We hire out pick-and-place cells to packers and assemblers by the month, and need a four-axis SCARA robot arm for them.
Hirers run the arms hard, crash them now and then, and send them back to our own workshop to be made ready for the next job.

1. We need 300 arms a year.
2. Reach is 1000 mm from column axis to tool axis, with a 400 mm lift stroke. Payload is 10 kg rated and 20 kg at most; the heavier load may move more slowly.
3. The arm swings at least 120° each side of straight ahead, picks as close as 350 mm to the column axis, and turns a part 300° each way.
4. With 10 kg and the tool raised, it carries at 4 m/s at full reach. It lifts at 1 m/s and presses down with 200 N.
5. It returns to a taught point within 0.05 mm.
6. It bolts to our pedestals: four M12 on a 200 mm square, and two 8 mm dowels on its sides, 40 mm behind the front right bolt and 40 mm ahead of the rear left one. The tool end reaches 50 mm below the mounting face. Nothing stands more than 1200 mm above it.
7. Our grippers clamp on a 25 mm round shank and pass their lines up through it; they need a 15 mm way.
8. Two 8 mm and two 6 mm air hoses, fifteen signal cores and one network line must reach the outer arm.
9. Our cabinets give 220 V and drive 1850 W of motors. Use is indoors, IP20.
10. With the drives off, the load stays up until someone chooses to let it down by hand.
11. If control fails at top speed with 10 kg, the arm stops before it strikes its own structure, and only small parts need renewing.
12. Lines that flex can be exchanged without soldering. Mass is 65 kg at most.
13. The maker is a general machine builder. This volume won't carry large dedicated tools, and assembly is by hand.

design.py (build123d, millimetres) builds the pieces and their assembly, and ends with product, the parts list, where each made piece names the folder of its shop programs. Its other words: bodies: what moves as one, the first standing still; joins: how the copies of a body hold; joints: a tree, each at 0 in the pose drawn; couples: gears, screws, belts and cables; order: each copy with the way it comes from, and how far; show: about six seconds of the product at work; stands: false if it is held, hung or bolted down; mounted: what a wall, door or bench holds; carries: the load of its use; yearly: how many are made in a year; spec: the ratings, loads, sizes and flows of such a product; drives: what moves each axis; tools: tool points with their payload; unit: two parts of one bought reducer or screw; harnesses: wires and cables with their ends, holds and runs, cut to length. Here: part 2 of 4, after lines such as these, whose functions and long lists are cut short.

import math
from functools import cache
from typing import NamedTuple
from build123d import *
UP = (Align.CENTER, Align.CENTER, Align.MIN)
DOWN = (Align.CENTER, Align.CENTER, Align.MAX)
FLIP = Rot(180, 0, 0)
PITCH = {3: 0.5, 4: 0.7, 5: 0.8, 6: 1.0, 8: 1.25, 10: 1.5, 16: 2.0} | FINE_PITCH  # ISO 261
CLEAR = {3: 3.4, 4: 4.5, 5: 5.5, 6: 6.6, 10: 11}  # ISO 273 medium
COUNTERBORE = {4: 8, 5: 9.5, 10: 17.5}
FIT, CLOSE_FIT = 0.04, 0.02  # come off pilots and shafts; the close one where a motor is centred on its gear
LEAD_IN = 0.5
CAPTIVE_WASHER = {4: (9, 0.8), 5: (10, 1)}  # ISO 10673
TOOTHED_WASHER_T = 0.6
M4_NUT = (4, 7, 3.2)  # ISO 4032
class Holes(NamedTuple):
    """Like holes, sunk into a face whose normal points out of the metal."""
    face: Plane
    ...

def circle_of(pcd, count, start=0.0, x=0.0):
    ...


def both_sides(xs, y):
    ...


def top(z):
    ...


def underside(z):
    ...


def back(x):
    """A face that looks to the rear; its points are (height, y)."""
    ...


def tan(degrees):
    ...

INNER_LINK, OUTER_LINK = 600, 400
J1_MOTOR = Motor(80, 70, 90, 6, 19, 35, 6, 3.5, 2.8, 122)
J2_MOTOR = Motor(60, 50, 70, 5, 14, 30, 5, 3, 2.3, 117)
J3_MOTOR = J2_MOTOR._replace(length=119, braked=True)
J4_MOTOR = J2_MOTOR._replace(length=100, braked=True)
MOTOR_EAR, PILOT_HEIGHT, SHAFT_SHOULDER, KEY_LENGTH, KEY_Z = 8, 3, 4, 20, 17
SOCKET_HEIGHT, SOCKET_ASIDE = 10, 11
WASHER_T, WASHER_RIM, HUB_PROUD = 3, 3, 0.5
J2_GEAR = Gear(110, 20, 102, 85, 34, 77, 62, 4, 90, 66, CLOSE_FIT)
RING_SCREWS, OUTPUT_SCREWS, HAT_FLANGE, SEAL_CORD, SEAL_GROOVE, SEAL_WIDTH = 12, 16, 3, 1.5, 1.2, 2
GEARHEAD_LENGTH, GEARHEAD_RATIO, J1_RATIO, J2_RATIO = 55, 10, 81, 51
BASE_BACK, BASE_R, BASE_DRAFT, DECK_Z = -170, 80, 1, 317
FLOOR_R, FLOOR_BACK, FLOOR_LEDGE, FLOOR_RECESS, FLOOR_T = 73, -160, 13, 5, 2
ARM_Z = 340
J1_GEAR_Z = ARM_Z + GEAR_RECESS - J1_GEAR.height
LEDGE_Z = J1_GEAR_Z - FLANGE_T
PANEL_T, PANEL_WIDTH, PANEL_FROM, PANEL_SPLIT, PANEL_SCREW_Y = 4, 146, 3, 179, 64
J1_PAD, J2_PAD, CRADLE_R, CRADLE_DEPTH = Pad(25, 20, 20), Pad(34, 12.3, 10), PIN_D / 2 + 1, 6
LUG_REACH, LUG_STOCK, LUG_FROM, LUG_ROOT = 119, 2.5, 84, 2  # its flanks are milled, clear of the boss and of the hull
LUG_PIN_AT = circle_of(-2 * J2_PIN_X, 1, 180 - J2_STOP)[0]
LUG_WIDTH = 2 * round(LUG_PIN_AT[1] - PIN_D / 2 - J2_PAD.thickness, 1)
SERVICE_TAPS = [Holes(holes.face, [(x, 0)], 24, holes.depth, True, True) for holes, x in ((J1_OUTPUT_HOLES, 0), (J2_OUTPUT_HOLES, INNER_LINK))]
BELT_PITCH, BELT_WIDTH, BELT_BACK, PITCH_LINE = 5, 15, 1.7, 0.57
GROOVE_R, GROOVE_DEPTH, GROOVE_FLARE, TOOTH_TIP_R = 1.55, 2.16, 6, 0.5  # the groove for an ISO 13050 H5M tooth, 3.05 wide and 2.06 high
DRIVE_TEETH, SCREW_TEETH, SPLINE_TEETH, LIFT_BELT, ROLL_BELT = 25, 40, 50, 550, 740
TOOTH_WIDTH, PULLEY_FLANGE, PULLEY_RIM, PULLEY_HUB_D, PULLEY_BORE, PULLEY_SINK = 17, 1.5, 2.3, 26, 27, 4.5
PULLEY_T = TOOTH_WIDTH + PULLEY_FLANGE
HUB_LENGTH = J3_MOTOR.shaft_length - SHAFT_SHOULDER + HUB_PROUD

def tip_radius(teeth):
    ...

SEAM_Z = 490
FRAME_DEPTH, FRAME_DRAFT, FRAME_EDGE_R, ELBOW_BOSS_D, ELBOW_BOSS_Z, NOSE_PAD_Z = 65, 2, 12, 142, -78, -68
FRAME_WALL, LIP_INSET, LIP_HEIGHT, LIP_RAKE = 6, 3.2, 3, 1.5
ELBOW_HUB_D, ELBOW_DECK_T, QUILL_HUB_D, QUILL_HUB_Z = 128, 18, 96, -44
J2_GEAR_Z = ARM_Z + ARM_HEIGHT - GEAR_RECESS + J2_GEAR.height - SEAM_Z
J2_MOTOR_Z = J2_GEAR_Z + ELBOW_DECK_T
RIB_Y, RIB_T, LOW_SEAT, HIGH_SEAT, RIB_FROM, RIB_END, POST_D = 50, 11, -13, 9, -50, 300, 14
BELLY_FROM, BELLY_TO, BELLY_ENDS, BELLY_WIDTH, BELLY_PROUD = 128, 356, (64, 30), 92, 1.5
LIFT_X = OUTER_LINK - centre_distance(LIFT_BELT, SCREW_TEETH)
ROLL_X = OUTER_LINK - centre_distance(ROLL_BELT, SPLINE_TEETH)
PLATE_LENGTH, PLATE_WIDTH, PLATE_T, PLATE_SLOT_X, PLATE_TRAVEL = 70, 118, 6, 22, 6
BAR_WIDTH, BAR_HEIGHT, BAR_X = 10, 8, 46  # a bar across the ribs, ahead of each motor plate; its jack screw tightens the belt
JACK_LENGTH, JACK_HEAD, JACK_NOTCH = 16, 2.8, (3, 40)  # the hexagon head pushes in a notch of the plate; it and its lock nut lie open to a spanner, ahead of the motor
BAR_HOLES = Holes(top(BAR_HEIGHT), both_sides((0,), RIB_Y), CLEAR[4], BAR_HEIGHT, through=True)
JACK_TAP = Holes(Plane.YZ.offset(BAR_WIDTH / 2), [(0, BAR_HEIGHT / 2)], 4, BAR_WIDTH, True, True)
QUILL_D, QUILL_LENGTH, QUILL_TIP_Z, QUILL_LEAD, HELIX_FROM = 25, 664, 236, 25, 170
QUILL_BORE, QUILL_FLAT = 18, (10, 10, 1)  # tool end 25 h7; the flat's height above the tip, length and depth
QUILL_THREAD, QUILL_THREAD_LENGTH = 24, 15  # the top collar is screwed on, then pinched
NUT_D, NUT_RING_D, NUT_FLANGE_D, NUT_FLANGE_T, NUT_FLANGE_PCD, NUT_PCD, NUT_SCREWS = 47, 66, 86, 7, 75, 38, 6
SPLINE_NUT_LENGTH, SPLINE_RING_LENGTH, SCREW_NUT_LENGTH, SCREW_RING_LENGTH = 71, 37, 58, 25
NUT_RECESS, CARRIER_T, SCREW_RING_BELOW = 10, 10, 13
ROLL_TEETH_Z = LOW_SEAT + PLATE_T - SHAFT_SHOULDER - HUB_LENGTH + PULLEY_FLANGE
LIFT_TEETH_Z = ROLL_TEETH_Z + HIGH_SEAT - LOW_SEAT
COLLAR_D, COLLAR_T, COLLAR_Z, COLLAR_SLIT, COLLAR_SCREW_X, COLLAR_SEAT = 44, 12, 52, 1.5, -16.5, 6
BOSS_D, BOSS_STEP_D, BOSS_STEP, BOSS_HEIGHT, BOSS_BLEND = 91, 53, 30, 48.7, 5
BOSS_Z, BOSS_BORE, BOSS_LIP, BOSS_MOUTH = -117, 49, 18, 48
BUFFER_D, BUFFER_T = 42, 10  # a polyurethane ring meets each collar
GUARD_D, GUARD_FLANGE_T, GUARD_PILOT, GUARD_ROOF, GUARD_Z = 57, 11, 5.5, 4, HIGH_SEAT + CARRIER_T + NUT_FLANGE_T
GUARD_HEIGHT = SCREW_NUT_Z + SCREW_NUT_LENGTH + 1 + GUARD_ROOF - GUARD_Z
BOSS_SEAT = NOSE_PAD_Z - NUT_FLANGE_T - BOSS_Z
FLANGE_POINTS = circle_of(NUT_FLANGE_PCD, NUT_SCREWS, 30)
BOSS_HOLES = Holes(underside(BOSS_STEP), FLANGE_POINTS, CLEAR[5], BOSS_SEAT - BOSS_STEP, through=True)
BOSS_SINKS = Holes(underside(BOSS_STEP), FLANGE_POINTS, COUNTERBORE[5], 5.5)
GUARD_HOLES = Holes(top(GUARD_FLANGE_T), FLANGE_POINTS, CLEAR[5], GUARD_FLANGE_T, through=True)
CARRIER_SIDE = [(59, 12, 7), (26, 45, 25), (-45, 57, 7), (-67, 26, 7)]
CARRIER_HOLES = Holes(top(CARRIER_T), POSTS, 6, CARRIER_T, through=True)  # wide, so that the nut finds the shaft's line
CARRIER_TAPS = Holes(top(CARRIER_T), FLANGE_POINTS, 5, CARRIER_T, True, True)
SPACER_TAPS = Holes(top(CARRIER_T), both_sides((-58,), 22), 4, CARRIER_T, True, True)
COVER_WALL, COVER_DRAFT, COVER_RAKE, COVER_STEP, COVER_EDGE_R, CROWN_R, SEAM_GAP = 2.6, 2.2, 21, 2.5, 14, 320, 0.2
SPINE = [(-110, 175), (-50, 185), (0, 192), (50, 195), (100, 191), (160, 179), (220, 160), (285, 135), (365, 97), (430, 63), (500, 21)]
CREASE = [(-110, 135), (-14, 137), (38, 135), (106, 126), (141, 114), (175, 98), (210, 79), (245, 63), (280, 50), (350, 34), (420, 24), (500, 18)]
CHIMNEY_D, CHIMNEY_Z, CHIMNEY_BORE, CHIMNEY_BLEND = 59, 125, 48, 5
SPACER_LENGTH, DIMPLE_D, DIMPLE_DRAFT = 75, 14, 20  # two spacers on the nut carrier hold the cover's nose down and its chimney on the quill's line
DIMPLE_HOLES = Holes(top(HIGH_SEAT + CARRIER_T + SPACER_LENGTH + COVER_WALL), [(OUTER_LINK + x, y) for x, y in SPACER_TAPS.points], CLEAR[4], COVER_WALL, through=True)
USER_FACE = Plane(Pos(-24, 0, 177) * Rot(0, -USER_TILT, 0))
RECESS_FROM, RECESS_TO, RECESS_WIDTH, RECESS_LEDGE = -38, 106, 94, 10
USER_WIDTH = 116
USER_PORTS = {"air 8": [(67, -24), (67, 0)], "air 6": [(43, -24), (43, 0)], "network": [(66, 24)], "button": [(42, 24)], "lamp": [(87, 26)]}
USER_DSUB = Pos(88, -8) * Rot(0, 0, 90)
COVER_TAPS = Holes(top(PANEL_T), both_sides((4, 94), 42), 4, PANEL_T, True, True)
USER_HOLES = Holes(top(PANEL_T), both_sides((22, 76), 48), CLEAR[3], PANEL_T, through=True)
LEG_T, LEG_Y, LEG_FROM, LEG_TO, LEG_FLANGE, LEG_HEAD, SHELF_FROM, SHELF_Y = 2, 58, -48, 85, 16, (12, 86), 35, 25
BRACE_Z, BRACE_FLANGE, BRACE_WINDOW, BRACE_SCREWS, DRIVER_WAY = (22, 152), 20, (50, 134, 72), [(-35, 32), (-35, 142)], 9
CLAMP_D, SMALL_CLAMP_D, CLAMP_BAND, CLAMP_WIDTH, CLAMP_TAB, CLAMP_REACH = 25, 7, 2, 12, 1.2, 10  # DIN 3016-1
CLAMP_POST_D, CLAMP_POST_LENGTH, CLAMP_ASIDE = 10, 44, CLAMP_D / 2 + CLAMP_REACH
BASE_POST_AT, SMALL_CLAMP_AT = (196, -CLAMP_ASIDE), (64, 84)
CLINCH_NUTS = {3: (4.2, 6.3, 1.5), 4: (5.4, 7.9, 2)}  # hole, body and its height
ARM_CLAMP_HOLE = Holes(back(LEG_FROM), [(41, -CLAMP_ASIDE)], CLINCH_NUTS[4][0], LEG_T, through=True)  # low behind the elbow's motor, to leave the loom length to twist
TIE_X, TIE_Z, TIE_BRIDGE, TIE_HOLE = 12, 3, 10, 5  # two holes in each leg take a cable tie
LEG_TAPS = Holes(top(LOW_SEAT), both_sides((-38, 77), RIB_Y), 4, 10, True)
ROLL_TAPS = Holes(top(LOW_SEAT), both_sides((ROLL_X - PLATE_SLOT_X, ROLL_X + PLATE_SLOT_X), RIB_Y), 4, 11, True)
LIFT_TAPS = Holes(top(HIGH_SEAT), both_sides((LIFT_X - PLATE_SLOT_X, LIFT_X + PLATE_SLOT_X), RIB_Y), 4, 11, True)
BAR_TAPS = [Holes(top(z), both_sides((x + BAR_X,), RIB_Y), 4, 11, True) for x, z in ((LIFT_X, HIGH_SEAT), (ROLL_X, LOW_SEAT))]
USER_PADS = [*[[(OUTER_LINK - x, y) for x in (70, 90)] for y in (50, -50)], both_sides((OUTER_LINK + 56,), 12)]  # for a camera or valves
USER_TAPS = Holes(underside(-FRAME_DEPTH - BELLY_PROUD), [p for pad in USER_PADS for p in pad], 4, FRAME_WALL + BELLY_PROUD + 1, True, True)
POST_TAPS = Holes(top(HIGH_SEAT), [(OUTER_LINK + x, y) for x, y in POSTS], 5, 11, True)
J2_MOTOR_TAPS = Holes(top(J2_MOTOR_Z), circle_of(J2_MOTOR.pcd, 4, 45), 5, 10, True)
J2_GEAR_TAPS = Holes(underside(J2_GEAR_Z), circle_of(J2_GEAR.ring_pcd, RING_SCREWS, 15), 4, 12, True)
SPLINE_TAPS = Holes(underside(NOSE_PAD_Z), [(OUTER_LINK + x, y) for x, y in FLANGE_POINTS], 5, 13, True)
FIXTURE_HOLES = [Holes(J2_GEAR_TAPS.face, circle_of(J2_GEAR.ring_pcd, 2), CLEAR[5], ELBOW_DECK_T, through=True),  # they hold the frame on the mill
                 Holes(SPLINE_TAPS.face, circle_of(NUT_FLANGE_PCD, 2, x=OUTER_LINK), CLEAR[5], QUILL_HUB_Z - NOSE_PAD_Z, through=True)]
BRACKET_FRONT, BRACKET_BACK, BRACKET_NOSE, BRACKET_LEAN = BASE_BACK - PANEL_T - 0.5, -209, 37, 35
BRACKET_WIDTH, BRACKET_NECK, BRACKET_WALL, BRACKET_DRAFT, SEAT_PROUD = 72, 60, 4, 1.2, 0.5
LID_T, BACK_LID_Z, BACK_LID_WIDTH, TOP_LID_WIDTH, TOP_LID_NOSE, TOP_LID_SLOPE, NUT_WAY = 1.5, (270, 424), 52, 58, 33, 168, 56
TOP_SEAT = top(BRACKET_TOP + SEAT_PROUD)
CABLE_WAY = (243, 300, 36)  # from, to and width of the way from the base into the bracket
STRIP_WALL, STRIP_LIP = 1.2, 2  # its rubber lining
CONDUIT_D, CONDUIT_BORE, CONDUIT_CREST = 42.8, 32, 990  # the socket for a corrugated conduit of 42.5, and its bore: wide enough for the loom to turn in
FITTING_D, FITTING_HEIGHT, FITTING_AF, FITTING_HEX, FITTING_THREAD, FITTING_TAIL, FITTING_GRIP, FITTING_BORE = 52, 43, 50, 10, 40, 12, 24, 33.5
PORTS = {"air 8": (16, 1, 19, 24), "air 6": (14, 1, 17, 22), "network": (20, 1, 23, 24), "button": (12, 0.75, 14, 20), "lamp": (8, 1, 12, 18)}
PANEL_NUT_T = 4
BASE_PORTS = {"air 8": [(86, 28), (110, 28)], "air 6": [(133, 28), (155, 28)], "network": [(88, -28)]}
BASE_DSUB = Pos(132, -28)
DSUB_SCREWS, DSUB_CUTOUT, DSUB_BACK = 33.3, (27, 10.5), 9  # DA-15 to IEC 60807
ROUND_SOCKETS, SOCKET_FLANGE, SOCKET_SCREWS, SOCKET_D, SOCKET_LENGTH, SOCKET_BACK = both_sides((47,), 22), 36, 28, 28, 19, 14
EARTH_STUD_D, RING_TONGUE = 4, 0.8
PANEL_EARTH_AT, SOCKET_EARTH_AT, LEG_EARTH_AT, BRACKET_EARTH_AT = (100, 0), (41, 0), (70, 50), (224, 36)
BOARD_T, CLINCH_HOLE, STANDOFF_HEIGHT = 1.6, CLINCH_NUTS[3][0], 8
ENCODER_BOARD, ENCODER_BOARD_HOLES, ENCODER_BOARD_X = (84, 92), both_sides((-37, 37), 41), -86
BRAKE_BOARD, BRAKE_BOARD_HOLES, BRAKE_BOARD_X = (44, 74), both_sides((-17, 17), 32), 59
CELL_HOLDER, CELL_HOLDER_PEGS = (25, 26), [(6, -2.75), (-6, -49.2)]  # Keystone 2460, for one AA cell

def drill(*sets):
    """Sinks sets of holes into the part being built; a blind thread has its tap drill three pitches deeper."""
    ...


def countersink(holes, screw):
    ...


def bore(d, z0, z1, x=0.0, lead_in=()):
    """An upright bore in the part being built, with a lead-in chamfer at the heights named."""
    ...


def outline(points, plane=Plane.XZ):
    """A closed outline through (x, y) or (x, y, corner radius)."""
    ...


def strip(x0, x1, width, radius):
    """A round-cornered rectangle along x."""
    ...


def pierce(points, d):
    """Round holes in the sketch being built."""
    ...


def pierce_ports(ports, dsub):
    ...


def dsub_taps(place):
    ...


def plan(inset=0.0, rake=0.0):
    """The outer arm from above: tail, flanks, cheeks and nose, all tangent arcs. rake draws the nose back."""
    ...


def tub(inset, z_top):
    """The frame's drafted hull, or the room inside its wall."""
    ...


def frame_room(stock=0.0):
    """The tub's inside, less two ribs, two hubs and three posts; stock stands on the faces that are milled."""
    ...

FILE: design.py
def frame_hull(stock=0.0):
    """The frame's outside, with the elbow boss, the stop lug, the belly and the pads under the nose."""
    floor, boss, pad = FRAME_WALL - FRAME_DEPTH, ELBOW_BOSS_D / 2, BOSS_D / 2
    with BuildPart() as hull:
        add(tub(0, LIP_HEIGHT + stock))
        add(tub(FRAME_WALL + 1, HIGH_SEAT + stock + 0.5))
        revolve(outline([(0, floor), (boss + 8, floor), (boss + 8, 3 - FRAME_DEPTH), (boss + 0.5, -FRAME_DEPTH - 4, 6), (boss, ELBOW_BOSS_Z, 1.5), (0, ELBOW_BOSS_Z)]))
        bottom = underside(-FRAME_DEPTH)
        extrude(bottom * strip(0, LUG_REACH, LUG_WIDTH + 2 * LUG_STOCK, 4), -ELBOW_BOSS_Z - FRAME_DEPTH - 1, taper=FRAME_DRAFT)
        with BuildSketch(bottom):
            with BuildLine():
                sides = [ThreePointArc((BELLY_FROM, side * BELLY_ENDS[0]), ((BELLY_FROM + BELLY_TO) / 2, side * BELLY_WIDTH), (BELLY_TO, side * BELLY_ENDS[1])) for side in (0.5, -0.5)]
                for end in (0, 1):
                    Line(*(side @ end for side in sides))
            make_face()
        extrude(amount=BELLY_PROUD, taper=45)
        for a, b in USER_PADS:
            with BuildSketch(bottom):
                SlotCenterPoint((Vector(a) + Vector(b)) / 2, b, 11)
            extrude(amount=BELLY_PROUD, taper=20)
        with Locations((OUTER_LINK, 0, NOSE_PAD_Z)):
            Cone(pad + 0.5, pad + 7.5, floor - NOSE_PAD_Z + 3, align=UP)
    return hull.part


def make_outer_frame():
    with BuildPart() as frame:
        add(frame_hull())
        add(frame_room(), mode=Mode.SUBTRACT)
        with BuildSketch():
            add(plan(-2))
            add(plan(LIP_INSET, LIP_RAKE), mode=Mode.SUBTRACT)
        extrude(amount=LIP_HEIGHT, mode=Mode.SUBTRACT)
        for side in (1, -1):
            extrude(underside(-FRAME_DEPTH - LUG_ROOT) * Pos(0, side * (LUG_WIDTH / 2 + 10)) * strip(LUG_FROM - 9, LUG_REACH + 9, 20, 9), 12, mode=Mode.SUBTRACT)
        bore(J2_GEAR.d, ELBOW_BOSS_Z, J2_GEAR_Z, lead_in=[ELBOW_BOSS_Z])
        bore(J2_MOTOR.pilot, J2_GEAR_Z, J2_MOTOR_Z)
        bore(J2_MOTOR.pilot + 2 * SEAL_WIDTH, J2_MOTOR_Z - SEAL_GROOVE, J2_MOTOR_Z)
        bore(NUT_RING_D, NOSE_PAD_Z, QUILL_HUB_Z, OUTER_LINK, [NOSE_PAD_Z])
        drill(J2_GEAR_TAPS, SPLINE_TAPS, J2_MOTOR_TAPS, LEG_TAPS, ROLL_TAPS, LIFT_TAPS, POST_TAPS, USER_TAPS, *BAR_TAPS, *FIXTURE_HOLES)
    return frame.part


def recess(inset=0.0):
    """The user panel's recess: round behind the fitting, square in front."""
    half = RECESS_WIDTH / 2 - inset
    return outline([(RECESS_FROM + inset, -half, 42 - inset), (RECESS_TO - inset, -half, 15 - inset), (RECESS_TO - inset, half, 15 - inset), (RECESS_FROM + inset, half, 42 - inset)], Plane.XY)


def crease_z(x, lift):
    """The height of the S-shaped crease at x, or of a line that runs lift above it."""
    near = sorted(CREASE, key=lambda p: abs(p[0] - x))[:4]

    def height(u):
        return sum(z * math.prod((u - b) / (a - b) for b, _ in near if b != a) for a, z in near)

    return height(x) + lift * math.hypot(1, height(x + 1) - height(x))


@cache
def cover_body(wall=0.0, below=-SEAM_GAP):
    """The cover's outside, or the room inside a wall: leaning flanks, a crowned top and a step along the S-shaped crease."""
    reach, spine = 110, Edge.make_spline([Vector(p) for p in SPINE])

    def flanks(inset):
        return [top(z) * plan(inset + z * tan(COVER_DRAFT), z * tan(COVER_RAKE) + wall / math.cos(math.radians(COVER_RAKE)) - wall) for z in (-below, 210)]

    def ring(inset, height):
        """A closed line round the flanks, at a height that depends on x."""
        sides = []
        for low, high in zip(*(face.edges() for face in flanks(inset))):
            points = []
            for a, b in ((low @ (k / 16), high @ (k / 16)) for k in range(17)):
                point = a
                for _ in range(4):
                    point = a + (b - a) * ((height(point.X) - a.Z) / (b.Z - a.Z))
                points.append(point)
            sides.append(Edge.make_spline(points, parameters=list(range(17))))
        return Wire(sides)

    with BuildPart() as crown:
        for k in range(13):
            point, way = spine @ (k / 12), spine % (k / 12)
            z, drop = point.Y - wall * way.X, reach ** 2 / (2 * CROWN_R)
            with BuildSketch(Plane.YZ.offset(point.X + wall * way.Y)):
                with BuildLine():
                    arch = ThreePointArc((-reach, z - drop), (0, z), (reach, z - drop))
                    Polyline(arch @ 1, (reach, -50), (-reach, -50), arch @ 0)
                make_face()
        loft()
    ledge = COVER_STEP + 1  # rises 1 in 1 and ends inside the upper flank
    skirt = Solid.make_loft([ring(wall, lambda x: -below), ring(wall, lambda x: crease_z(x, -wall / 2)),
                             ring(wall + ledge, lambda x: crease_z(x, ledge - wall / 2)), ring(30, lambda x: 5)], ruled=True)
    with BuildPart() as body:
        loft(flanks(wall + COVER_STEP), ruled=True)
        add(crown.part, mode=Mode.INTERSECT)
        fillet(max(body.faces(), key=lambda face: face.normal_at().Z).edges(), COVER_EDGE_R - wall)
        with Locations((OUTER_LINK, 0, CHIMNEY_Z - wall)):
            Cone(CHIMNEY_D / 2 - wall + 80 * tan(3), CHIMNEY_D / 2 - wall, 80, align=DOWN)
        fillet([e for e in body.edges() if (e @ 0.3).Z < CHIMNEY_Z - 10 and e.geom_type == GeomType.BSPLINE and math.hypot((e @ 0.3).X - OUTER_LINK, (e @ 0.3).Y) < CHIMNEY_D / 2 + 5], CHIMNEY_BLEND + wall)
        fillet([e for e in body.edges().filter_by(GeomType.CIRCLE) if abs((e @ 0).Z - CHIMNEY_Z + wall) < 0.01], 4 - wall)
        floor = USER_FACE.offset(COVER_WALL - wall)
        loft([floor * recess(-wall / 2), floor.offset(20) * recess(-20 - wall / 2)], ruled=True, mode=Mode.SUBTRACT)
        with Locations(*DIMPLE_HOLES.places(-wall)):
            radius = DIMPLE_D / 2 + wall * tan(45 - DIMPLE_DRAFT / 2)
            Cone(radius, radius + 25 * tan(DIMPLE_DRAFT), 25, align=UP, mode=Mode.SUBTRACT)
        fillet(body.edges(Select.NEW).filter_by(GeomType.BSPLINE), 3.2 - wall)
        add(skirt)
    return body.part


COVER_HOLES = Holes(USER_FACE.offset(COVER_WALL), COVER_TAPS.points, 5, COVER_WALL, through=True)
COVER_WINDOW, COVER_WINDOW_DEPTH = Plane(USER_FACE.origin).offset(12), 16


def make_cover():
    with BuildPart() as cover:
        add(cover_body())
        add(cover_body(COVER_WALL, 10), mode=Mode.SUBTRACT)
        extrude(COVER_WINDOW * recess(RECESS_LEDGE), -COVER_WINDOW_DEPTH, mode=Mode.SUBTRACT)
        bore(CHIMNEY_BORE, CHIMNEY_Z - 5, CHIMNEY_Z, OUTER_LINK)  # the top collar sinks through it with 2 a side; the nut guard lies below
        drill(COVER_HOLES, DIMPLE_HOLES)
    return cover.part


def make_user_panel():
    half = USER_WIDTH / 2
    with BuildPart() as panel:
        with BuildSketch():
            add(outline([(RECESS_FROM, -half, 46), (RECESS_TO, -half, 8), (RECESS_TO, half, 8), (RECESS_FROM, half, 46)], Plane.XY))
            pierce([(0, 0)], FITTING_THREAD + 0.5)
            pierce_ports(USER_PORTS, USER_DSUB)
        extrude(amount=PANEL_T)
        countersink(USER_HOLES, 3)
        drill(COVER_TAPS, dsub_taps(USER_DSUB))
    return panel.part


LEG_HEAD_FACE = USER_FACE.offset(-PANEL_T)
LEG_HEAD_HOLES = Holes(LEG_HEAD_FACE, [p for p in USER_HOLES.points if p[1] > 0], CLINCH_HOLE, LEG_T, through=True)
LEG_BEND_Y = LEG_Y - LEG_T  # the bends have an inner radius of one thickness
LEG_FOOT = [(LEG_FROM, LEG_BEND_Y), (LEG_FROM, LEG_BEND_Y - LEG_FLANGE, 3), (SHELF_FROM, LEG_BEND_Y - LEG_FLANGE, 3), (SHELF_FROM, SHELF_Y, 3), (LEG_TO, SHELF_Y, 3), (LEG_TO, LEG_BEND_Y)]
LEG_NECK = [(p.X, p.Z) for p in (LEG_HEAD_FACE.from_local_coords((x, 0, -z)) for x, z in ((LEG_HEAD[1], 12), (LEG_HEAD[1], 2 * LEG_T), (LEG_HEAD[0], 2 * LEG_T), (LEG_HEAD[0], 12)))]
LEG_WEB = [(LEG_TO, LOW_SEAT + 2 * LEG_T), (LEG_TO, 20), *LEG_NECK, (LEG_FROM, 160, 5), (LEG_FROM, LOW_SEAT + 2 * LEG_T)]
LEG_WINDOW = [(-26, 24, 10), (62, 24, 10), (44, 142, 10), (-26, 136, 10)]
LEG_FOOT_HOLES = [([p for p in LEG_TAPS.points if p[1] > 0], CLEAR[4]), ([(BRAKE_BOARD_X + x, y) for x, y in BRAKE_BOARD_HOLES if y > 0], CLINCH_HOLE)]


def leg_web_holes(side):
    """The left leg (side 1) carries a cable clamp; a driver reaches its screw through the right one."""
    return [([SMALL_CLAMP_AT], CLEAR[4] if side > 0 else DRIVER_WAY), ([LEG_EARTH_AT], EARTH_STUD_D), (BRACE_SCREWS, CLEAR[3] + 0.4),
            ([(TIE_X, TIE_Z + way * TIE_BRIDGE / 2) for way in (1, -1)], TIE_HOLE)]


def panel_leg(side):
    with BuildPart() as leg:
        with BuildSketch(top(LOW_SEAT)):
            add(outline(LEG_FOOT, Plane.XY))
            for points, d in LEG_FOOT_HOLES:
                pierce(points, d)
        extrude(amount=LEG_T)
        with BuildSketch(Plane.XZ.offset(-LEG_Y)):
            add(outline(LEG_WEB, Plane.XY))
            add(outline(LEG_WINDOW, Plane.XY), mode=Mode.SUBTRACT)
            for points, d in leg_web_holes(side):
                pierce(points, d)
        extrude(amount=-LEG_T)
        inner = LEG_BEND_Y - LEG_FLANGE
        extrude(outline([(LEG_HEAD[0], LEG_BEND_Y), (LEG_HEAD[0], inner, 3), (LEG_HEAD[1], inner, 3), (LEG_HEAD[1], LEG_BEND_Y)], LEG_HEAD_FACE), -LEG_T)
        for face, (x0, x1), way in ((top(LOW_SEAT), (LEG_FROM, LEG_TO), 1), (LEG_HEAD_FACE, LEG_HEAD, -1)):
            with BuildSketch(Plane(face.location * Pos(x0, LEG_BEND_Y, way * 2 * LEG_T) * Plane.YZ.location)):
                Circle(2 * LEG_T)
                Circle(LEG_T, mode=Mode.SUBTRACT)
                Rectangle(10, 10, align=(Align.MIN, Align.MAX if way > 0 else Align.MIN), mode=Mode.INTERSECT)
            extrude(amount=x1 - x0)
        drill(LEG_HEAD_HOLES)
        if side < 0:
            mirror(about=Plane.XZ, mode=Mode.REPLACE)
    return leg.part


def make_left_leg():
    return panel_leg(1)


def make_right_leg():
    return panel_leg(-1)


BRACE_HOLES = [Holes(Plane((0, side * LEG_Y, 0), (1, 0, 0), (0, side, 0)), [(x, -side * z) for x, z in BRACE_SCREWS], CLINCH_HOLE, LEG_T, through=True) for side in (1, -1)]


def make_leg_brace():
    """A channel that closes the legs' rear edges into a box, against sway; its lower bar carries the loom's clamp."""
    front, inner, half = LEG_FROM + BRACE_FLANGE, LEG_FROM + LEG_T, LEG_Y - LEG_T
    with BuildPart() as brace:
        extrude(outline([(front, LEG_Y), (LEG_FROM, LEG_Y, 2 * LEG_T), (LEG_FROM, -LEG_Y, 2 * LEG_T), (front, -LEG_Y),
                         (front, -half), (inner, -half, LEG_T), (inner, half, LEG_T), (front, half)], top(BRACE_Z[0])), BRACE_Z[1] - BRACE_Z[0])
        extrude(back(LEG_FROM) * strip(*BRACE_WINDOW, 10), -LEG_T, mode=Mode.SUBTRACT)
        drill(*BRACE_HOLES, ARM_CLAMP_HOLE)
    return brace.part


BOSS_OUTSIDE = [(BOSS_STEP_D / 2 - 1, 0), (BOSS_STEP_D / 2, 1), (BOSS_STEP_D / 2, BOSS_STEP, BOSS_BLEND), (BOSS_D / 2 - 1, BOSS_STEP), (BOSS_D / 2, BOSS_STEP + 1), (BOSS_D / 2, BOSS_HEIGHT)]


def make_nose_boss():
    with BuildPart() as boss:
        revolve(outline([(0, 0), *BOSS_OUTSIDE, (0, BOSS_HEIGHT)]))
        bore(BOSS_MOUTH, 0, BUFFER_T)
        bore(PULLEY_BORE, BUFFER_T, BOSS_LIP)
        bore(BOSS_BORE, BOSS_LIP, BOSS_SEAT)
        bore(NUT_FLANGE_D, BOSS_SEAT, BOSS_HEIGHT, lead_in=[BOSS_HEIGHT])
        drill(BOSS_HOLES, BOSS_SINKS)
    return boss.part


def make_nut_guard():
    """Covers the spinning ball nut, and carries the top collar's buffer."""
    with BuildPart() as guard:
        Cylinder(NUT_FLANGE_D / 2, GUARD_FLANGE_T, align=UP)
        Cylinder(GUARD_D / 2, GUARD_HEIGHT, align=UP)
        chamfer(guard.edges().sort_by(Axis.Z)[-1], LEAD_IN)
        bore(NUT_RING_D, 0, GUARD_PILOT, lead_in=[0])
        bore(BOSS_BORE, 0, GUARD_HEIGHT - GUARD_ROOF)
        bore(PULLEY_BORE, 0, GUARD_HEIGHT)
        drill(GUARD_HOLES)
    return guard.part


def carrier_outline():
    return outline(CARRIER_SIDE + [(x, -y, radius) for x, y, radius in CARRIER_SIDE[::-1]], Plane.XY)


def make_nut_carrier():
    with BuildPart() as carrier:
        extrude(carrier_outline(), CARRIER_T)
        bore(NUT_RING_D, 0, CARRIER_T, lead_in=[CARRIER_T])
        drill(CARRIER_HOLES, CARRIER_TAPS, SPACER_TAPS)
    return carrier.part


LIFT_PLATE_HOLES = Holes(top(PLATE_T), J2_MOTOR_TAPS.points, 5, PLATE_T, True, True)
ROLL_PLATE_HOLES = Holes(top(PLATE_T), J2_MOTOR_TAPS.points, CLEAR[5], PLATE_T, through=True)


def plate_blank():
    """A motor plate slides in its slots to tighten the belt."""
    with BuildSketch() as blank:
        RectangleRounded(PLATE_LENGTH, PLATE_WIDTH, 4)
        with Locations(*both_sides((-PLATE_SLOT_X, PLATE_SLOT_X), RIB_Y)):
            SlotCenterToCenter(PLATE_TRAVEL, CLEAR[4], mode=Mode.SUBTRACT)
        add(strip(PLATE_LENGTH / 2 - JACK_NOTCH[0], PLATE_LENGTH, JACK_NOTCH[1], 4), mode=Mode.SUBTRACT)
    return blank.face()


def motor_plate(holes):
    with BuildPart() as plate:
        extrude(plate_blank(), PLATE_T)
        bore(J3_MOTOR.pilot, 0, PLATE_T, lead_in=[PLATE_T])
        drill(holes)
    return plate.part


def make_lift_plate():
    return motor_plate(LIFT_PLATE_HOLES)


def make_roll_plate():
    return motor_plate(ROLL_PLATE_HOLES)


def make_tension_bar():
    with BuildPart() as bar:
        Box(BAR_WIDTH, PLATE_WIDTH, BAR_HEIGHT, align=UP)
        drill(BAR_HOLES, JACK_TAP)
    return bar.part


def groove_side(teeth, off=0.0):
    """Half a groove about +x: its root, the two ends of its flared flank, and where the tip radius meets the rim; or the line that runs off from these."""
    rim = tip_radius(teeth)
    centre, along, across = Vector(rim - GROOVE_DEPTH + GROOVE_R, 0), *(Vector(1, 0).rotate(Axis.Z, GROOVE_FLARE + turn) for turn in (0, 90))
    start = centre + across * (GROOVE_R + TOOTH_TIP_R)
    flank = along * (math.sqrt((rim - TOOTH_TIP_R) ** 2 - start.dot(across) ** 2) - start.dot(along))
    foot = centre + across * (GROOVE_R - off)
    return centre - Vector(GROOVE_R - off, 0), foot, foot + flank, (start + flank).normalized() * (rim + off)


def groove(teeth):
    root, *left = groove_side(teeth)
    right, outside = [Vector(p.X, -p.Y) for p in left], Vector(2, 0)
    with BuildSketch() as gap:
        with BuildLine():
            ThreePointArc(left[0], root, right[0])
            for (foot, shoulder, tip), side in ((left, -1), (right, 1)):
                Line(foot, shoulder)
                RadiusArc(shoulder, tip, side * TOOTH_TIP_R)
            Polyline(left[2], left[2] + outside, right[2] + outside, right[2])
        make_face()
    return gap.face()


def flange_radius(teeth):
    return round(2 * (tip_radius(teeth) + PULLEY_RIM)) / 2

def toothed_wheel(teeth):
    """Teeth over one flange; the two wheels of a belt have theirs on opposite sides."""
    gap = groove(teeth)
    with BuildPart() as wheel:
        with BuildSketch(top(PULLEY_FLANGE)):
            Circle(tip_radius(teeth))
            with PolarLocations(0, teeth, 180 / teeth):
                add(gap, mode=Mode.SUBTRACT)
        extrude(amount=TOOTH_WIDTH)
        Cylinder(flange_radius(teeth), PULLEY_FLANGE, align=UP)
    return wheel.part


def keyed_bore(motor, z0, z1):
    """Bore and DIN 6885 keyway of a hub."""
    bore(motor.shaft, z0, z1)
    with Locations((0, 0, z0)):
        Box(motor.shaft / 2 + motor.hub_depth, motor.key, z1 - z0, align=(Align.MIN, Align.CENTER, Align.MIN), mode=Mode.SUBTRACT)


def make_drive_pulley():
    with BuildPart() as pulley:
        add(toothed_wheel(DRIVE_TEETH))
        Cylinder(PULLEY_HUB_D / 2, HUB_LENGTH, align=UP)
        bore(J3_MOTOR.shaft, 0, HUB_LENGTH, lead_in=[HUB_LENGTH])
        keyed_bore(J3_MOTOR, 0, HUB_LENGTH)
    return pulley.part


NUT_POINTS = circle_of(NUT_PCD, NUT_SCREWS)
PULLEY_HOLES = Holes(top(PULLEY_T), NUT_POINTS, CLEAR[4], PULLEY_T, through=True)
SPLINE_PULLEY_SINKS = Holes(underside(0), NUT_POINTS, COUNTERBORE[4], PULLEY_SINK)
SCREW_PULLEY_SINKS = Holes(top(PULLEY_T), NUT_POINTS, COUNTERBORE[4], PULLEY_SINK)


def make_spline_pulley():
    with BuildPart() as pulley:
        add(toothed_wheel(SPLINE_TEETH))
        bore(PULLEY_BORE, 0, PULLEY_T)
        bore(NUT_D, PULLEY_T - NUT_RECESS, PULLEY_T, lead_in=[PULLEY_T])
        drill(PULLEY_HOLES, SPLINE_PULLEY_SINKS)
    return pulley.part


def make_screw_pulley():
    with BuildPart() as pulley:
        add(toothed_wheel(SCREW_TEETH))
        bore(PULLEY_BORE, 0, PULLEY_T)
        bore(NUT_D, 0, NUT_RECESS, lead_in=[0])
        drill(PULLEY_HOLES, SCREW_PULLEY_SINKS)
    return pulley.part


COLLAR_FACE = Plane((COLLAR_SCREW_X, 0, COLLAR_T / 2), (1, 0, 0), (0, -1, 0))
COLLAR_TAP = Holes(COLLAR_FACE, [(0, 0)], 4, 15, True, True)


def slit_collar(d):
    with BuildPart() as collar:
        Cylinder(COLLAR_D / 2, COLLAR_T, align=UP)
        Hole(d / 2)
        chamfer(collar.edges().filter_by(GeomType.CIRCLE), LEAD_IN)
        Box(COLLAR_D / 2, COLLAR_SLIT, COLLAR_T, align=(Align.MAX, Align.CENTER, Align.MIN), mode=Mode.SUBTRACT)
        with BuildSketch(COLLAR_FACE.offset(COLLAR_SEAT)):
            SlotCenterPoint((-COUNTERBORE[4], 0), (0, 0), COUNTERBORE[4])
        extrude(amount=COLLAR_D / 2, mode=Mode.SUBTRACT)
        with Locations(COLLAR_FACE.offset(COLLAR_SEAT)):
            Cylinder(CLEAR[4] / 2, COLLAR_SEAT, align=DOWN, mode=Mode.SUBTRACT)
            Cylinder(4 / 2, COLLAR_D, align=DOWN, mode=Mode.SUBTRACT)
    return collar.part


def make_stop_collar():
    return slit_collar(QUILL_D)


def make_top_collar():
    return slit_collar(QUILL_THREAD)


def bare_board(size, holes):
    with BuildPart() as board:
        with BuildSketch():
            Rectangle(*size)
            pierce(holes, 3.2)
        extrude(amount=BOARD_T)
    return board.part


def make_encoder_board():
    with BuildPart() as board:
        add(bare_board(ENCODER_BOARD, ENCODER_BOARD_HOLES))
        drill(Holes(top(BOARD_T), [(CELL_HOLDER[0] + x, CELL_HOLDER[1] + y) for x, y in CELL_HOLDER_PEGS], 2.6, BOARD_T))
    return board.part


def make_brake_board():
    return bare_board(BRAKE_BOARD, BRAKE_BOARD_HOLES)


# ---------------------------------------------------------------- bought units

def motor_sockets(motor):
    """The mouths of a motor's sockets, all on its -x side: (centre, width along the row, width across, depth)."""
    x = -motor.flange / 2 - SOCKET_HEIGHT
    sockets = {"power": ((x, SOCKET_ASIDE, 62 - motor.length), 10, 10, 9), "encoder": ((x, -SOCKET_ASIDE, 36 - motor.length), 13.4, 7.4, 6)}
    return sockets | ({"brake": ((x, SOCKET_ASIDE, 84 - motor.length), 7.4, 7.4, 6)} if motor.braked else {})


def socket_row(motor):
    return (0, 1, 0) if motor == J1_MOTOR else (0, 0, 1)


def square_flange(motor):
    with BuildSketch() as sketch:
        Rectangle(motor.flange, motor.flange)
        Circle(motor.pcd / 2 + motor.screw + 0.5, mode=Mode.INTERSECT)
    return sketch.face()


def rotor_outline(motor, length, gap=0.0):
    """Journal, core and rear journal inside a case; with a gap, the room they run in."""
    journal, core = motor.shaft / 2 + 1.5 + gap, motor.flange / 4 + 10 * gap
    return [(0, 12 - length - gap), (journal, 12 - length - gap), (journal, -0.6 * length - gap), (core, -0.6 * length - gap), (core, gap - 14), (journal, gap - 14), (journal, SHAFT_SHOULDER)]


def motor_case(motor):
    """From its mounting face, shaft along +z: flange, stator, brake and encoder cap."""
    corners = circle_of(motor.pcd, 4, 45)
    with BuildPart() as case:
        extrude(square_flange(motor), -motor.length)
        chamfer(case.edges().group_by(Axis.Z)[0], 2)
        with BuildSketch(top(-MOTOR_EAR)):
            with PolarLocations(motor.pcd / 2 + 5, 4, 45):
                SlotCenterToCenter(10, 2 * motor.screw + 1.5)
        extrude(amount=-motor.length, mode=Mode.SUBTRACT)
        Cylinder((motor.pilot - CLOSE_FIT) / 2, PILOT_HEIGHT, align=UP)
        revolve(outline([*rotor_outline(motor, motor.length, 0.03), (0, SHAFT_SHOULDER)]), mode=Mode.SUBTRACT)
        drill(Holes(top(0), corners, CLEAR[motor.screw], MOTOR_EAR))
        for centre, along, across, depth in motor_sockets(motor).values():
            with Locations(Plane(centre, socket_row(motor), (-1, 0, 0))):
                Box(along + 3, across + 3, SOCKET_HEIGHT, align=DOWN)
                Box(along, across, depth, align=DOWN, mode=Mode.SUBTRACT)
    return case.part


def key_place(motor):
    return Plane((motor.shaft / 2 - motor.key_depth, 0, KEY_Z), (0, 0, 1), (1, 0, 0)).location


def keyed_shaft(motor, inside):
    radius = (motor.shaft - CLOSE_FIT) / 2
    with BuildPart() as shaft:
        revolve(outline([*inside, (radius, SHAFT_SHOULDER), (radius, motor.shaft_length - LEAD_IN), (radius - LEAD_IN, motor.shaft_length), (0, motor.shaft_length)]))
        with BuildSketch(Plane(key_place(motor))):
            SlotOverall(KEY_LENGTH, motor.key)
        extrude(amount=motor.key, mode=Mode.SUBTRACT)
        drill(shaft_tap(motor))
    return shaft.part


def shaft_tap(motor):
    return Holes(top(motor.shaft_length), [(0, 0)], motor.screw, 15, True)


def motor_rotor(motor):
    return keyed_shaft(motor, rotor_outline(motor, motor.length))


def parallel_key(motor):
    with BuildPart() as key:
        with BuildSketch():
            SlotOverall(KEY_LENGTH, motor.key)
        extrude(amount=motor.key)
    return key.part


GEARHEAD_TAPS = [Holes(face, J2_MOTOR_TAPS.points, 5, 12, True) for face in (top(0), underside(-GEARHEAD_LENGTH))]
CARRIER_FROM, CARRIER_TO, PLANET_CARRIER_R = -20, -6, 22


def planet_carrier_outline(gap=0.0):
    journal = J4_MOTOR.shaft / 2 + 1.5 + gap
    return [(0, CARRIER_FROM - gap), (PLANET_CARRIER_R + gap, CARRIER_FROM - gap), (PLANET_CARRIER_R + gap, CARRIER_TO + gap), (journal, CARRIER_TO + gap), (journal, SHAFT_SHOULDER)]


def gearhead_case():
    with BuildPart() as case:
        extrude(square_flange(J4_MOTOR), -17)
        extrude(top(-GEARHEAD_LENGTH) * square_flange(J4_MOTOR), 17)
        Cylinder(J4_MOTOR.flange / 2 - 1, GEARHEAD_LENGTH, align=DOWN)
        Cylinder((J4_MOTOR.pilot - FIT) / 2, PILOT_HEIGHT, align=UP)
        revolve(outline([*planet_carrier_outline(0.03), (0, SHAFT_SHOULDER)]), mode=Mode.SUBTRACT)
        bore(PULLEY_HUB_D + 2, -GEARHEAD_LENGTH, CARRIER_FROM)
        bore(J4_MOTOR.pilot, -GEARHEAD_LENGTH, SHAFT_SHOULDER - GEARHEAD_LENGTH)
        drill(*GEARHEAD_TAPS)
    return case.part


def gearhead_input():
    """The sun gear's clamp hub, in the motor's frame."""
    with BuildPart() as hub:
        with Locations((0, 0, SHAFT_SHOULDER)):
            Cylinder(PULLEY_HUB_D / 2, GEARHEAD_LENGTH + CARRIER_FROM - SHAFT_SHOULDER - 0.1, align=UP)
        keyed_bore(J4_MOTOR, SHAFT_SHOULDER, J4_MOTOR.shaft_length + 1)
    return hub.part


def race(radius, z, depth):
    """The V of a row of crossed rollers or angular contact balls, from below upward; the rolling parts aren't drawn"""
    return [(radius, z - depth), (radius + depth, z), (radius, z + depth)]


def seal_groove(seal, z):
    with BuildSketch(top(z)) as groove:
        Circle((seal + SEAL_CORD + SEAL_WIDTH) / 2)
        Circle((seal + SEAL_CORD - SEAL_WIDTH) / 2, mode=Mode.SUBTRACT)
    return groove.sketch


def ring_holes(gear):
    return Holes(top(gear.ring_height), circle_of(gear.ring_pcd, RING_SCREWS, 15), CLEAR[gear.screw], gear.ring_height)


def output_taps(gear):
    return Holes(top(gear.ring_height + 1), circle_of(gear.output_pcd, OUTPUT_SCREWS), gear.screw, 14, True, True)


def flexspline(gear):
    """A gear's parts all stand on its fixed face, with the output up."""
    rim, cup, brim = (gear.d - gear.fit) / 2, gear.cup_d / 2, gear.output_d / 2
    with BuildPart() as hat:
        revolve(outline([(brim, 0), (rim, 0), (rim, HAT_FLANGE), (cup - 0.4, HAT_FLANGE), (cup - 0.4, gear.ring_height), (cup, gear.ring_height + 1), (cup, gear.height - 2),
                         (cup - 1.2, gear.height - 2), (cup - 1.2, HAT_FLANGE - 0.8), (brim, HAT_FLANGE - 0.8)]))
        extrude(seal_groove(gear.fixed_seal, 0), SEAL_GROOVE, mode=Mode.SUBTRACT)
        drill(ring_holes(gear))
    return hat.part


def bearing_outer_ring(gear):
    inside, rim = gear.output_d / 2 + 0.05, (gear.d - gear.fit) / 2
    with BuildPart() as ring:
        revolve(outline([(rim, HAT_FLANGE), (inside, HAT_FLANGE), *race(inside, gear.ring_height / 2 + 2, gear.screw), (inside, gear.ring_height), (rim, gear.ring_height)]))
        drill(ring_holes(gear))
    return ring.part


def bearing_inner_ring(gear):
    inside, outside = gear.cup_d / 2 + 2, gear.output_d / 2
    with BuildPart() as ring:
        revolve(outline([(inside, HAT_FLANGE + 1), (outside, HAT_FLANGE + 1), *race(outside, gear.ring_height / 2 + 2, gear.screw), (outside, gear.ring_height + 1), (inside, gear.ring_height + 1)]))
        drill(output_taps(gear))
    return ring.part


def circular_spline(gear):
    with BuildPart() as ring:
        with BuildSketch(top(gear.ring_height + 1)):
            Circle((gear.output_d - FIT) / 2)
            Circle(gear.cup_d / 2 + 0.1, mode=Mode.SUBTRACT)
            pierce(output_taps(gear).points, CLEAR[gear.screw])
        extrude(amount=gear.height - gear.ring_height - 1)
        extrude(seal_groove(gear.output_seal, gear.height), -SEAL_GROOVE, mode=Mode.SUBTRACT)
    return ring.part


def wave_generator(gear, motor, wall):
    """In the motor's frame, which lies one wall under the gear's fixed face."""
    hub, cam, end = motor.shaft / 2 + 8, gear.cup_d / 2 - 1.25, wall + gear.height - 3
    with BuildPart() as plug:
        revolve(outline([(0, SHAFT_SHOULDER), (hub, SHAFT_SHOULDER), (hub, end - 11), (cam, end - 11), (cam, end), (0, end)]))
        keyed_bore(motor, SHAFT_SHOULDER, end)
        bore(motor.shaft + 2 * WASHER_RIM + 2, motor.shaft_length + HUB_PROUD, end)
    return plug.part


def quill_shaft():
    radius, (flat_z, flat_length, flat_depth) = (QUILL_D - CLOSE_FIT) / 2, QUILL_FLAT
    with BuildPart() as turn:
        with BuildLine():
            Helix(QUILL_LEAD, QUILL_LEAD, radius)
        with BuildSketch(Plane.XZ):
            with Locations((radius + 0.6, 0)):
                Circle(2.1)
        sweep(is_frenet=True)
    with BuildPart() as shaft:
        Cylinder(radius, QUILL_LENGTH + 2 * QUILL_LEAD, align=UP, rotation=(0, 0, 45))
        chamfer(shaft.edges().filter_by(GeomType.CIRCLE), LEAD_IN)
        with PolarLocations(radius + 0.7, 4, 45):
            Cylinder(1.6, QUILL_LENGTH + 2 * QUILL_LEAD, align=UP, mode=Mode.SUBTRACT)
        for z in range(HELIX_FROM, QUILL_LENGTH, QUILL_LEAD):
            add(Pos(0, 0, z) * turn.part, mode=Mode.SUBTRACT, clean=False)
        split(bisect_by=top(QUILL_LENGTH - QUILL_THREAD_LENGTH), keep=Keep.BOTTOM)  # the ball track runs out under the thread
        revolve(outline([(0, QUILL_LENGTH - QUILL_THREAD_LENGTH), (QUILL_THREAD / 2, QUILL_LENGTH - QUILL_THREAD_LENGTH), (QUILL_THREAD / 2, QUILL_LENGTH - 1), (QUILL_THREAD / 2 - 1, QUILL_LENGTH), (0, QUILL_LENGTH)]))
        bore(QUILL_BORE, 0, QUILL_LENGTH)
        with Locations((radius, 0, flat_z)):
            Box(2 * flat_depth, QUILL_D, flat_length, align=UP, mode=Mode.SUBTRACT)
        with Locations(Plane((0, -radius, flat_z + flat_length / 2), z_dir=(0, 1, 0))):
            Cone(1.5, 0.2, 1.3, align=UP, mode=Mode.SUBTRACT)  # the tool's locating dimple
    return shaft.part


def nut_taps(face):
    return Holes(face, NUT_POINTS, 4, 10, True)


def rotary_nut(length, race_z, face, splined):
    radius, inside = (NUT_D - FIT) / 2, QUILL_D / 2 + 0.03
    with BuildPart() as nut:
        revolve(outline([(inside, 0), (radius, 0), *race(radius, race_z - 6, 3), *race(radius, race_z + 6, 3), (radius, length), (inside, length)]))
        if splined:
            with PolarLocations(QUILL_D / 2 + 0.7, 4, 45):
                Cylinder(1.57, length, align=UP)
        drill(nut_taps(face))
    return nut.part


def nut_ring(length, flange_z):
    """The flanged outer ring of a nut's support bearing, from its lower end."""
    inside, body, flange = (NUT_D - FIT) / 2 + 0.05, (NUT_RING_D - FIT) / 2, (NUT_FLANGE_D - FIT) / 2
    with BuildPart() as ring:
        revolve(outline([(body, 0), (inside, 0), *race(inside, length / 2 - 6, 3), *race(inside, length / 2 + 6, 3), (inside, length), (body, length)]))
        with BuildSketch(top(flange_z)):
            Circle(flange)
            Circle(body - 1, mode=Mode.SUBTRACT)
            pierce(FLANGE_POINTS, CLEAR[5])
        extrude(amount=NUT_FLANGE_T)
    return ring.part


def timing_belt(teeth, span):
    """About the quill; its teeth are drawn on the free strands only"""
    large, small = tip_radius(teeth), tip_radius(DRIVE_TEETH)
    lean = math.asin((large - small) / span)
    normal = Vector(-math.sin(lean), math.cos(lean))
    with BuildPart() as belt:
        with BuildSketch():
            for back_t, mode in ((BELT_BACK, Mode.ADD), (0, Mode.SUBTRACT)):
                p, q = normal * (large + back_t), Vector(-span, 0) + normal * (small + back_t)
                with BuildLine():
                    Line(p, q)
                    ThreePointArc(q, (-span - small - back_t, 0), (q.X, -q.Y))
                    Line((q.X, -q.Y), (p.X, -p.Y))
                    ThreePointArc((p.X, -p.Y), (large + back_t, 0), p)
                make_face(mode=mode)
            spots = [p + (q - p).normalized() * s - normal * 0.5 for s in range(20, int(span) - 14, BELT_PITCH)]
            with Locations(*[(spot.X, side * spot.Y) for spot in spots for side in (1, -1)]):
                Circle(1.5)
        extrude(amount=BELT_WIDTH)
    return belt.part


def hexagon(across_flats, height):
    """A hexagonal prism on z = 0."""
    with BuildPart() as prism:
        with BuildSketch():
            RegularPolygon(across_flats / 2, 6, major_radius=False)
        extrude(amount=height)
    return prism.part


def conduit_fitting():
    """Body and swivel are drawn as one"""
    with BuildPart() as fitting:
        revolve(outline([(0, -FITTING_TAIL), (FITTING_THREAD / 2, -FITTING_TAIL), (FITTING_THREAD / 2, FITTING_HEX), (FITTING_D / 2 - 2, FITTING_HEX), (FITTING_D / 2, FITTING_HEX + 2),
                         (FITTING_D / 2, FITTING_HEIGHT, 1.5), (0, FITTING_HEIGHT)]))
        add(hexagon(FITTING_AF, FITTING_HEX))
        bore(FITTING_BORE, -FITTING_TAIL, FITTING_HEIGHT)
        bore(CONDUIT_D, FITTING_HEIGHT - FITTING_GRIP, FITTING_HEIGHT)
        with Locations((0, 0, FITTING_HEIGHT - 8), (0, 0, FITTING_HEIGHT - 15)):
            with PolarLocations(FITTING_D / 2, 4, 55):
                Box(10, 15, 4, mode=Mode.SUBTRACT)  # windows of the claws that hold the conduit
    return fitting.part


def cable_clamp(d):
    """A rubber-lined P-clip on its screw's seat; the cables run along x."""
    with BuildPart() as clamp:
        with BuildSketch(Plane.YZ):
            with Locations((-CLAMP_WIDTH / 2, 0)):
                Rectangle((CLAMP_WIDTH + d) / 2 + CLAMP_REACH + 1, CLAMP_TAB, align=Align.MIN)
            with Locations((d / 2 + CLAMP_REACH, d / 2 + CLAMP_BAND)):
                Circle(d / 2 + CLAMP_BAND - 0.1)
                Circle(d / 2, mode=Mode.SUBTRACT)
        extrude(amount=CLAMP_WIDTH / 2, both=True)
        bore(CLEAR[4], 0, CLAMP_TAB)
    return clamp.part


def panel_nut(thread, across_flats, height=PANEL_NUT_T):
    with BuildPart() as nut:
        add(hexagon(across_flats, height))
        Hole(thread / 2)
    return nut.part


def clinch_nut(d):
    hole, body, height = CLINCH_NUTS[d]
    with BuildPart() as nut:
        Cylinder(body / 2, height, align=UP)
        Cylinder(hole / 2, 0.9, align=DOWN)
        Hole(d / 2)
    return nut.part


def toothed_washer(d, hole):
    outside = CAPTIVE_WASHER[d][0]
    with BuildPart() as washer:
        with BuildSketch():
            Circle(outside / 2)
            pierce([(0, 0)], hole)
            pierce(circle_of(outside, 9), 1.3)
        extrude(amount=TOOTHED_WASHER_T)
    return washer.part


def toothed_nut():
    with BuildPart() as nut:
        add(toothed_washer(4, 4.3))
        add(Pos(0, 0, TOOTHED_WASHER_T) * panel_nut(*M4_NUT))
    return nut.part


def edge_strip():
    """On the bracket plate's inner face; it lines the cable way through plate and bracket."""
    start, end, width = CABLE_WAY
    grip = BASE_BACK - BRACKET_FRONT + BRACKET_WALL

    def rim(out):
        return strip(start - out, end + out, width + 2 * out, 10 + out)

    with BuildPart() as lining:
        extrude(top(-STRIP_WALL) * rim(STRIP_LIP), grip + 2 * STRIP_WALL)
        extrude(rim(2 * STRIP_LIP) - rim(0), grip, mode=Mode.SUBTRACT)
        extrude(top(-STRIP_WALL) * rim(-STRIP_WALL), grip + 2 * STRIP_WALL, mode=Mode.SUBTRACT)
    return lining.part


def panel_port(kind):
    """A bulkhead part: head on z = 0, threaded body behind it."""
    thread, _, across_flats, length = PORTS[kind]
    with BuildPart() as port:
        Cylinder(thread / 2, length, align=DOWN)
        if kind.startswith("air"):
            hose = int(kind[-1])
            add(hexagon(across_flats, 4))
            Cylinder(hose / 2 + 3, 7, align=UP)
            Hole(hose / 2 - 1)
            bore(hose, -6, 7)
            bore(hose, -length, 13 - length)
        else:
            Cylinder(thread / 2 + 2, 3, align=UP)
            Cylinder(thread / 2 - 1, 6, align=UP)
            fillet(port.edges().sort_by(Axis.Z)[-1], 1)
        if kind == "network":
            with Locations(top(6), underside(-length)):
                Box(11.9, 6.9, 9, align=DOWN, mode=Mode.SUBTRACT)  # RJ45 to IEC 60603-7
    return port.part


def dsub_socket():
    with BuildPart() as socket:
        with BuildSketch():
            RectangleRounded(39.2, 12.5, 1)
            pierce([(side * DSUB_SCREWS / 2, 0) for side in (1, -1)], 3.1)
        extrude(amount=1)
        with BuildSketch() as shell:
            Trapezoid(25.5, 8, 80)
            fillet(shell.vertices(), 2)
        extrude(amount=6.5)
        extrude(shell.sketch, -DSUB_BACK)  # the crimped contacts latch in from behind
        drill(Holes(top(6.5), [((k - 7) * 1.385, 1.42 if k % 2 else -1.42) for k in range(15)], 1.1, 4))
    return socket.part


def hex_spacer(d, across_flats, length, stud, depth):
    """A stud below, and the same thread in its top."""
    with BuildPart() as spacer:
        add(hexagon(across_flats, length))
        Cylinder(d / 2, stud, align=DOWN)
        bore(d, length - depth, length)
    return spacer.part


def round_socket():
    """The pins aren't drawn"""
    with BuildPart() as socket:
        with BuildSketch():
            RectangleRounded(SOCKET_FLANGE, SOCKET_FLANGE, 4)
            pierce(both_sides((-SOCKET_SCREWS / 2, SOCKET_SCREWS / 2), SOCKET_SCREWS / 2), CLEAR[3])
        extrude(amount=3)
        Cylinder(SOCKET_D / 2 + 1, SOCKET_LENGTH, align=UP)
        chamfer(socket.edges().sort_by(Axis.Z)[-1], 1.5)
        Cylinder(SOCKET_D / 2, SOCKET_BACK, align=DOWN)
        bore(SOCKET_D - 4, 8, SOCKET_LENGTH)
    return socket.part


def o_ring(bore_d):
    with BuildPart() as ring:
        Torus((bore_d + SEAL_CORD) / 2, SEAL_CORD / 2)
    return ring.part


def socket_screw(d, length, head, key):
    """Shank, the head's outline from the shank to its crown, and a hexagon socket."""
    crown = head[-1][1]
    with BuildPart() as screw:
        revolve(outline([(0, -length), (0.4 * d, -length), (d / 2, 0.1 * d - length), *head, (0, crown)]))
        add(Pos(0, 0, crown - 0.35 * d) * hexagon(key, d), mode=Mode.SUBTRACT)
    return screw.part


@cache
def cap_screw(d, length):  # ISO 4762
    head, key = {4: (7, 3), 5: (8.5, 4), 6: (10, 5), 8: (13, 6), 10: (16, 8)}[d]
    return socket_screw(d, length, [(d / 2, 0), (head / 2, 0), (head / 2, 0.9 * d), (head / 2 - 0.1 * d, d)], key)


@cache
def button_screw(d, length):  # ISO 7380
    return socket_screw(d, length, [(d / 2, 0), (0.95 * d, 0), (0.95 * d, 0.08 * d), (0.75 * d, 0.55 * d, 0.5 * d), (0.39 * d, 0.55 * d)], {3: 2, 4: 2.5}[d])


@cache
def countersunk_screw(d, length):  # ISO 10642
    return socket_screw(d, length, [(d / 2, -0.62 * d), (1.12 * d, 0)], {3: 2, 6: 4}[d])


@cache
def jack_screw():  # ISO 4017
    d, across_flats, _ = M4_NUT
    with BuildPart() as screw:
        Cylinder(d / 2, JACK_LENGTH, align=DOWN)
        chamfer(screw.edges().sort_by(Axis.Z)[0], 0.1 * d)
        add(hexagon(across_flats, JACK_HEAD))
    return screw.part


@cache
def toothed_screw(d, length):
    """From the underside of its captive toothed washer."""
    with BuildPart() as screw:
        add(Pos(0, 0, TOOTHED_WASHER_T) * cap_screw(d, length))
        add(toothed_washer(d, d - PITCH[d]))
    return screw.part


@cache
def washer_screw(d, length):  # ISO 10644
    """From the underside of its captive washer."""
    outside, thickness = CAPTIVE_WASHER[d]
    with BuildPart() as screw:
        add(Pos(0, 0, thickness) * cap_screw(d, length))
        Cylinder(outside / 2, thickness, align=UP)
    return screw.part


@cache
def service_plug():
    d, length = SERVICE_TAPS[0].d, SERVICE_TAPS[0].depth
    return socket_screw(d, length, [(d / 2, 0), (15, 0), (15, 4), (14.5, 4.5)], 12)


@cache
def dowel(d, length):  # ISO 8734
    with BuildPart() as pin:
        Cylinder(d / 2, length, align=UP)
        chamfer(pin.edges().filter_by(GeomType.CIRCLE), d / 10)
    return pin.part


@cache
def sleeve(outside, inside, height):
    with BuildPart() as tube:
        Cylinder(outside / 2, height, align=UP)
        if inside:
            Hole(inside / 2)
    return tube.part


# ---------------------------------------------------------------- places

ARM = Pos(0, 0, ARM_Z)
OUTER = Pos(INNER_LINK, 0, SEAM_Z)
NOSE = OUTER * Pos(OUTER_LINK, 0)
QUILL_AT = Pos(INNER_LINK + OUTER_LINK, 0, QUILL_TIP_Z)
J1_MOTOR_AT, J1_GEAR_AT = Pos(0, 0, LEDGE_Z), Pos(0, 0, J1_GEAR_Z)
J2_MOTOR_AT, J2_GEAR_AT = OUTER * Pos(0, 0, J2_MOTOR_Z) * Rot(0, 0, -90) * FLIP, OUTER * Pos(0, 0, J2_GEAR_Z) * FLIP
J3_MOTOR_AT = OUTER * Pos(LIFT_X, 0, HIGH_SEAT + PLATE_T) * Rot(0, 0, -90) * FLIP
GEARHEAD_AT = OUTER * Pos(ROLL_X, 0, LOW_SEAT + PLATE_T) * FLIP
J4_MOTOR_AT = GEARHEAD_AT * Pos(0, 0, -GEARHEAD_LENGTH)
SPLINE_NUT_Z = ROLL_TEETH_Z + NUT_RECESS - SPLINE_NUT_LENGTH
SPLINE_RING_Z = NOSE_PAD_Z - NUT_FLANGE_T
SCREW_RING_Z = HIGH_SEAT + CARRIER_T - SCREW_RING_BELOW
SPLINE_PULLEY_AT, SCREW_PULLEY_AT = (NOSE * Pos(0, 0, z + PULLEY_T) * FLIP for z in (ROLL_TEETH_Z, LIFT_TEETH_Z))
COLLARS_AT = [QUILL_AT * Pos(0, 0, z) for z in (COLLAR_Z, QUILL_LENGTH - COLLAR_T)]
PANELS_AT = back(BASE_BACK).location
PANEL_FACE = PANELS_AT * Pos(0, 0, PANEL_T)
SOCKETS_AT = [PANEL_FACE * Pos(*p, PANEL_T) for p in ROUND_SOCKETS]
BARS_AT = [OUTER * taps.face.location * Pos(taps.points[0][0], 0) for taps in BAR_TAPS]
JACKS_AT = [at * back(-BAR_WIDTH / 2).location * Pos(BAR_HEIGHT / 2, 0) * Rot(0, 0, 30) for at in BARS_AT]
JACK_OUT = BAR_X - (BAR_WIDTH + PLATE_LENGTH) / 2 + JACK_NOTCH[0] - JACK_HEAD
ELBOW_BUFFERS_AT = [OUTER * Pos(LUG_PIN_AT[0], side * LUG_WIDTH / 2, -FRAME_DEPTH - LUG_ROOT - J2_PAD.height) * Rot(0, 0, 90 - 90 * side) for side in (1, -1)]
GUARD_AT = NOSE * Pos(0, 0, GUARD_Z)
USER_AT = OUTER * USER_FACE.location
FITTINGS_AT = [TOP_SEAT.location * Pos(0, 0, LID_T), USER_AT * Rot(0, 0, 90)]
DSUBS_AT = [PANEL_FACE * BASE_DSUB, USER_AT * USER_DSUB]
ENCODER_BOARD_AT = Pos(ENCODER_BOARD_X, 0, FLOOR_RECESS - FLOOR_T + STANDOFF_HEIGHT) * Rot(0, 0, 180)  # the cell lies next to the connector panel
BRAKE_BOARD_AT = OUTER * Pos(BRAKE_BOARD_X, 0, LOW_SEAT + STANDOFF_HEIGHT)
BOARD_SEATS = [at * Pos(*p) for at, holes in ((ENCODER_BOARD_AT, ENCODER_BOARD_HOLES), (BRAKE_BOARD_AT, BRAKE_BOARD_HOLES)) for p in holes]
LEG_INSIDE = OUTER * Plane.XZ.offset(-LEG_Y).location
CLAMP_POST_AT = PANELS_AT * Pos(*BASE_POST_AT) * Rot(0, 180, 0)
CLAMPS_AT, SMALL_CLAMP = [CLAMP_POST_AT * Pos(0, 0, CLAMP_POST_LENGTH), OUTER * ARM_CLAMP_HOLE.places()[0]], LEG_INSIDE * Pos(*SMALL_CLAMP_AT)
EARTH_STUDS = {"Connector panel": (PANELS_AT * Pos(*PANEL_EARTH_AT) * FLIP, PANEL_T), "Socket plate": (PANEL_FACE * Pos(*SOCKET_EARTH_AT) * FLIP, PANEL_T),
               "Left leg": (LEG_INSIDE * Pos(*LEG_EARTH_AT), LEG_T), "Bracket plate": (PANELS_AT * Pos(*BRACKET_EARTH_AT) * FLIP, PANEL_T)}  # the ring's seat, and the sheet's thickness
BEHIND_PANEL = Pos(0, 0, -PANEL_T - PANEL_NUT_T)


def ports_at(kind):
    return [PANEL_FACE * Pos(*p) * Rot(0, 0, 90) for p in BASE_PORTS.get(kind, [])] + [USER_AT * Pos(*p) for p in USER_PORTS[kind]]


def motor_screws(motor, at):
    return [at * Pos(x, y, -MOTOR_EAR) * FLIP for x, y in circle_of(motor.pcd, 4, 45)]


def shaft_end(motor, at, above=0.0):
    return at * Pos(0, 0, motor.shaft_length + HUB_PROUD + above)


def seal_at(gear, at, output):
    return at * Pos(0, 0, gear.height - SEAL_GROOVE / 2 if output else SEAL_GROOVE / 2)
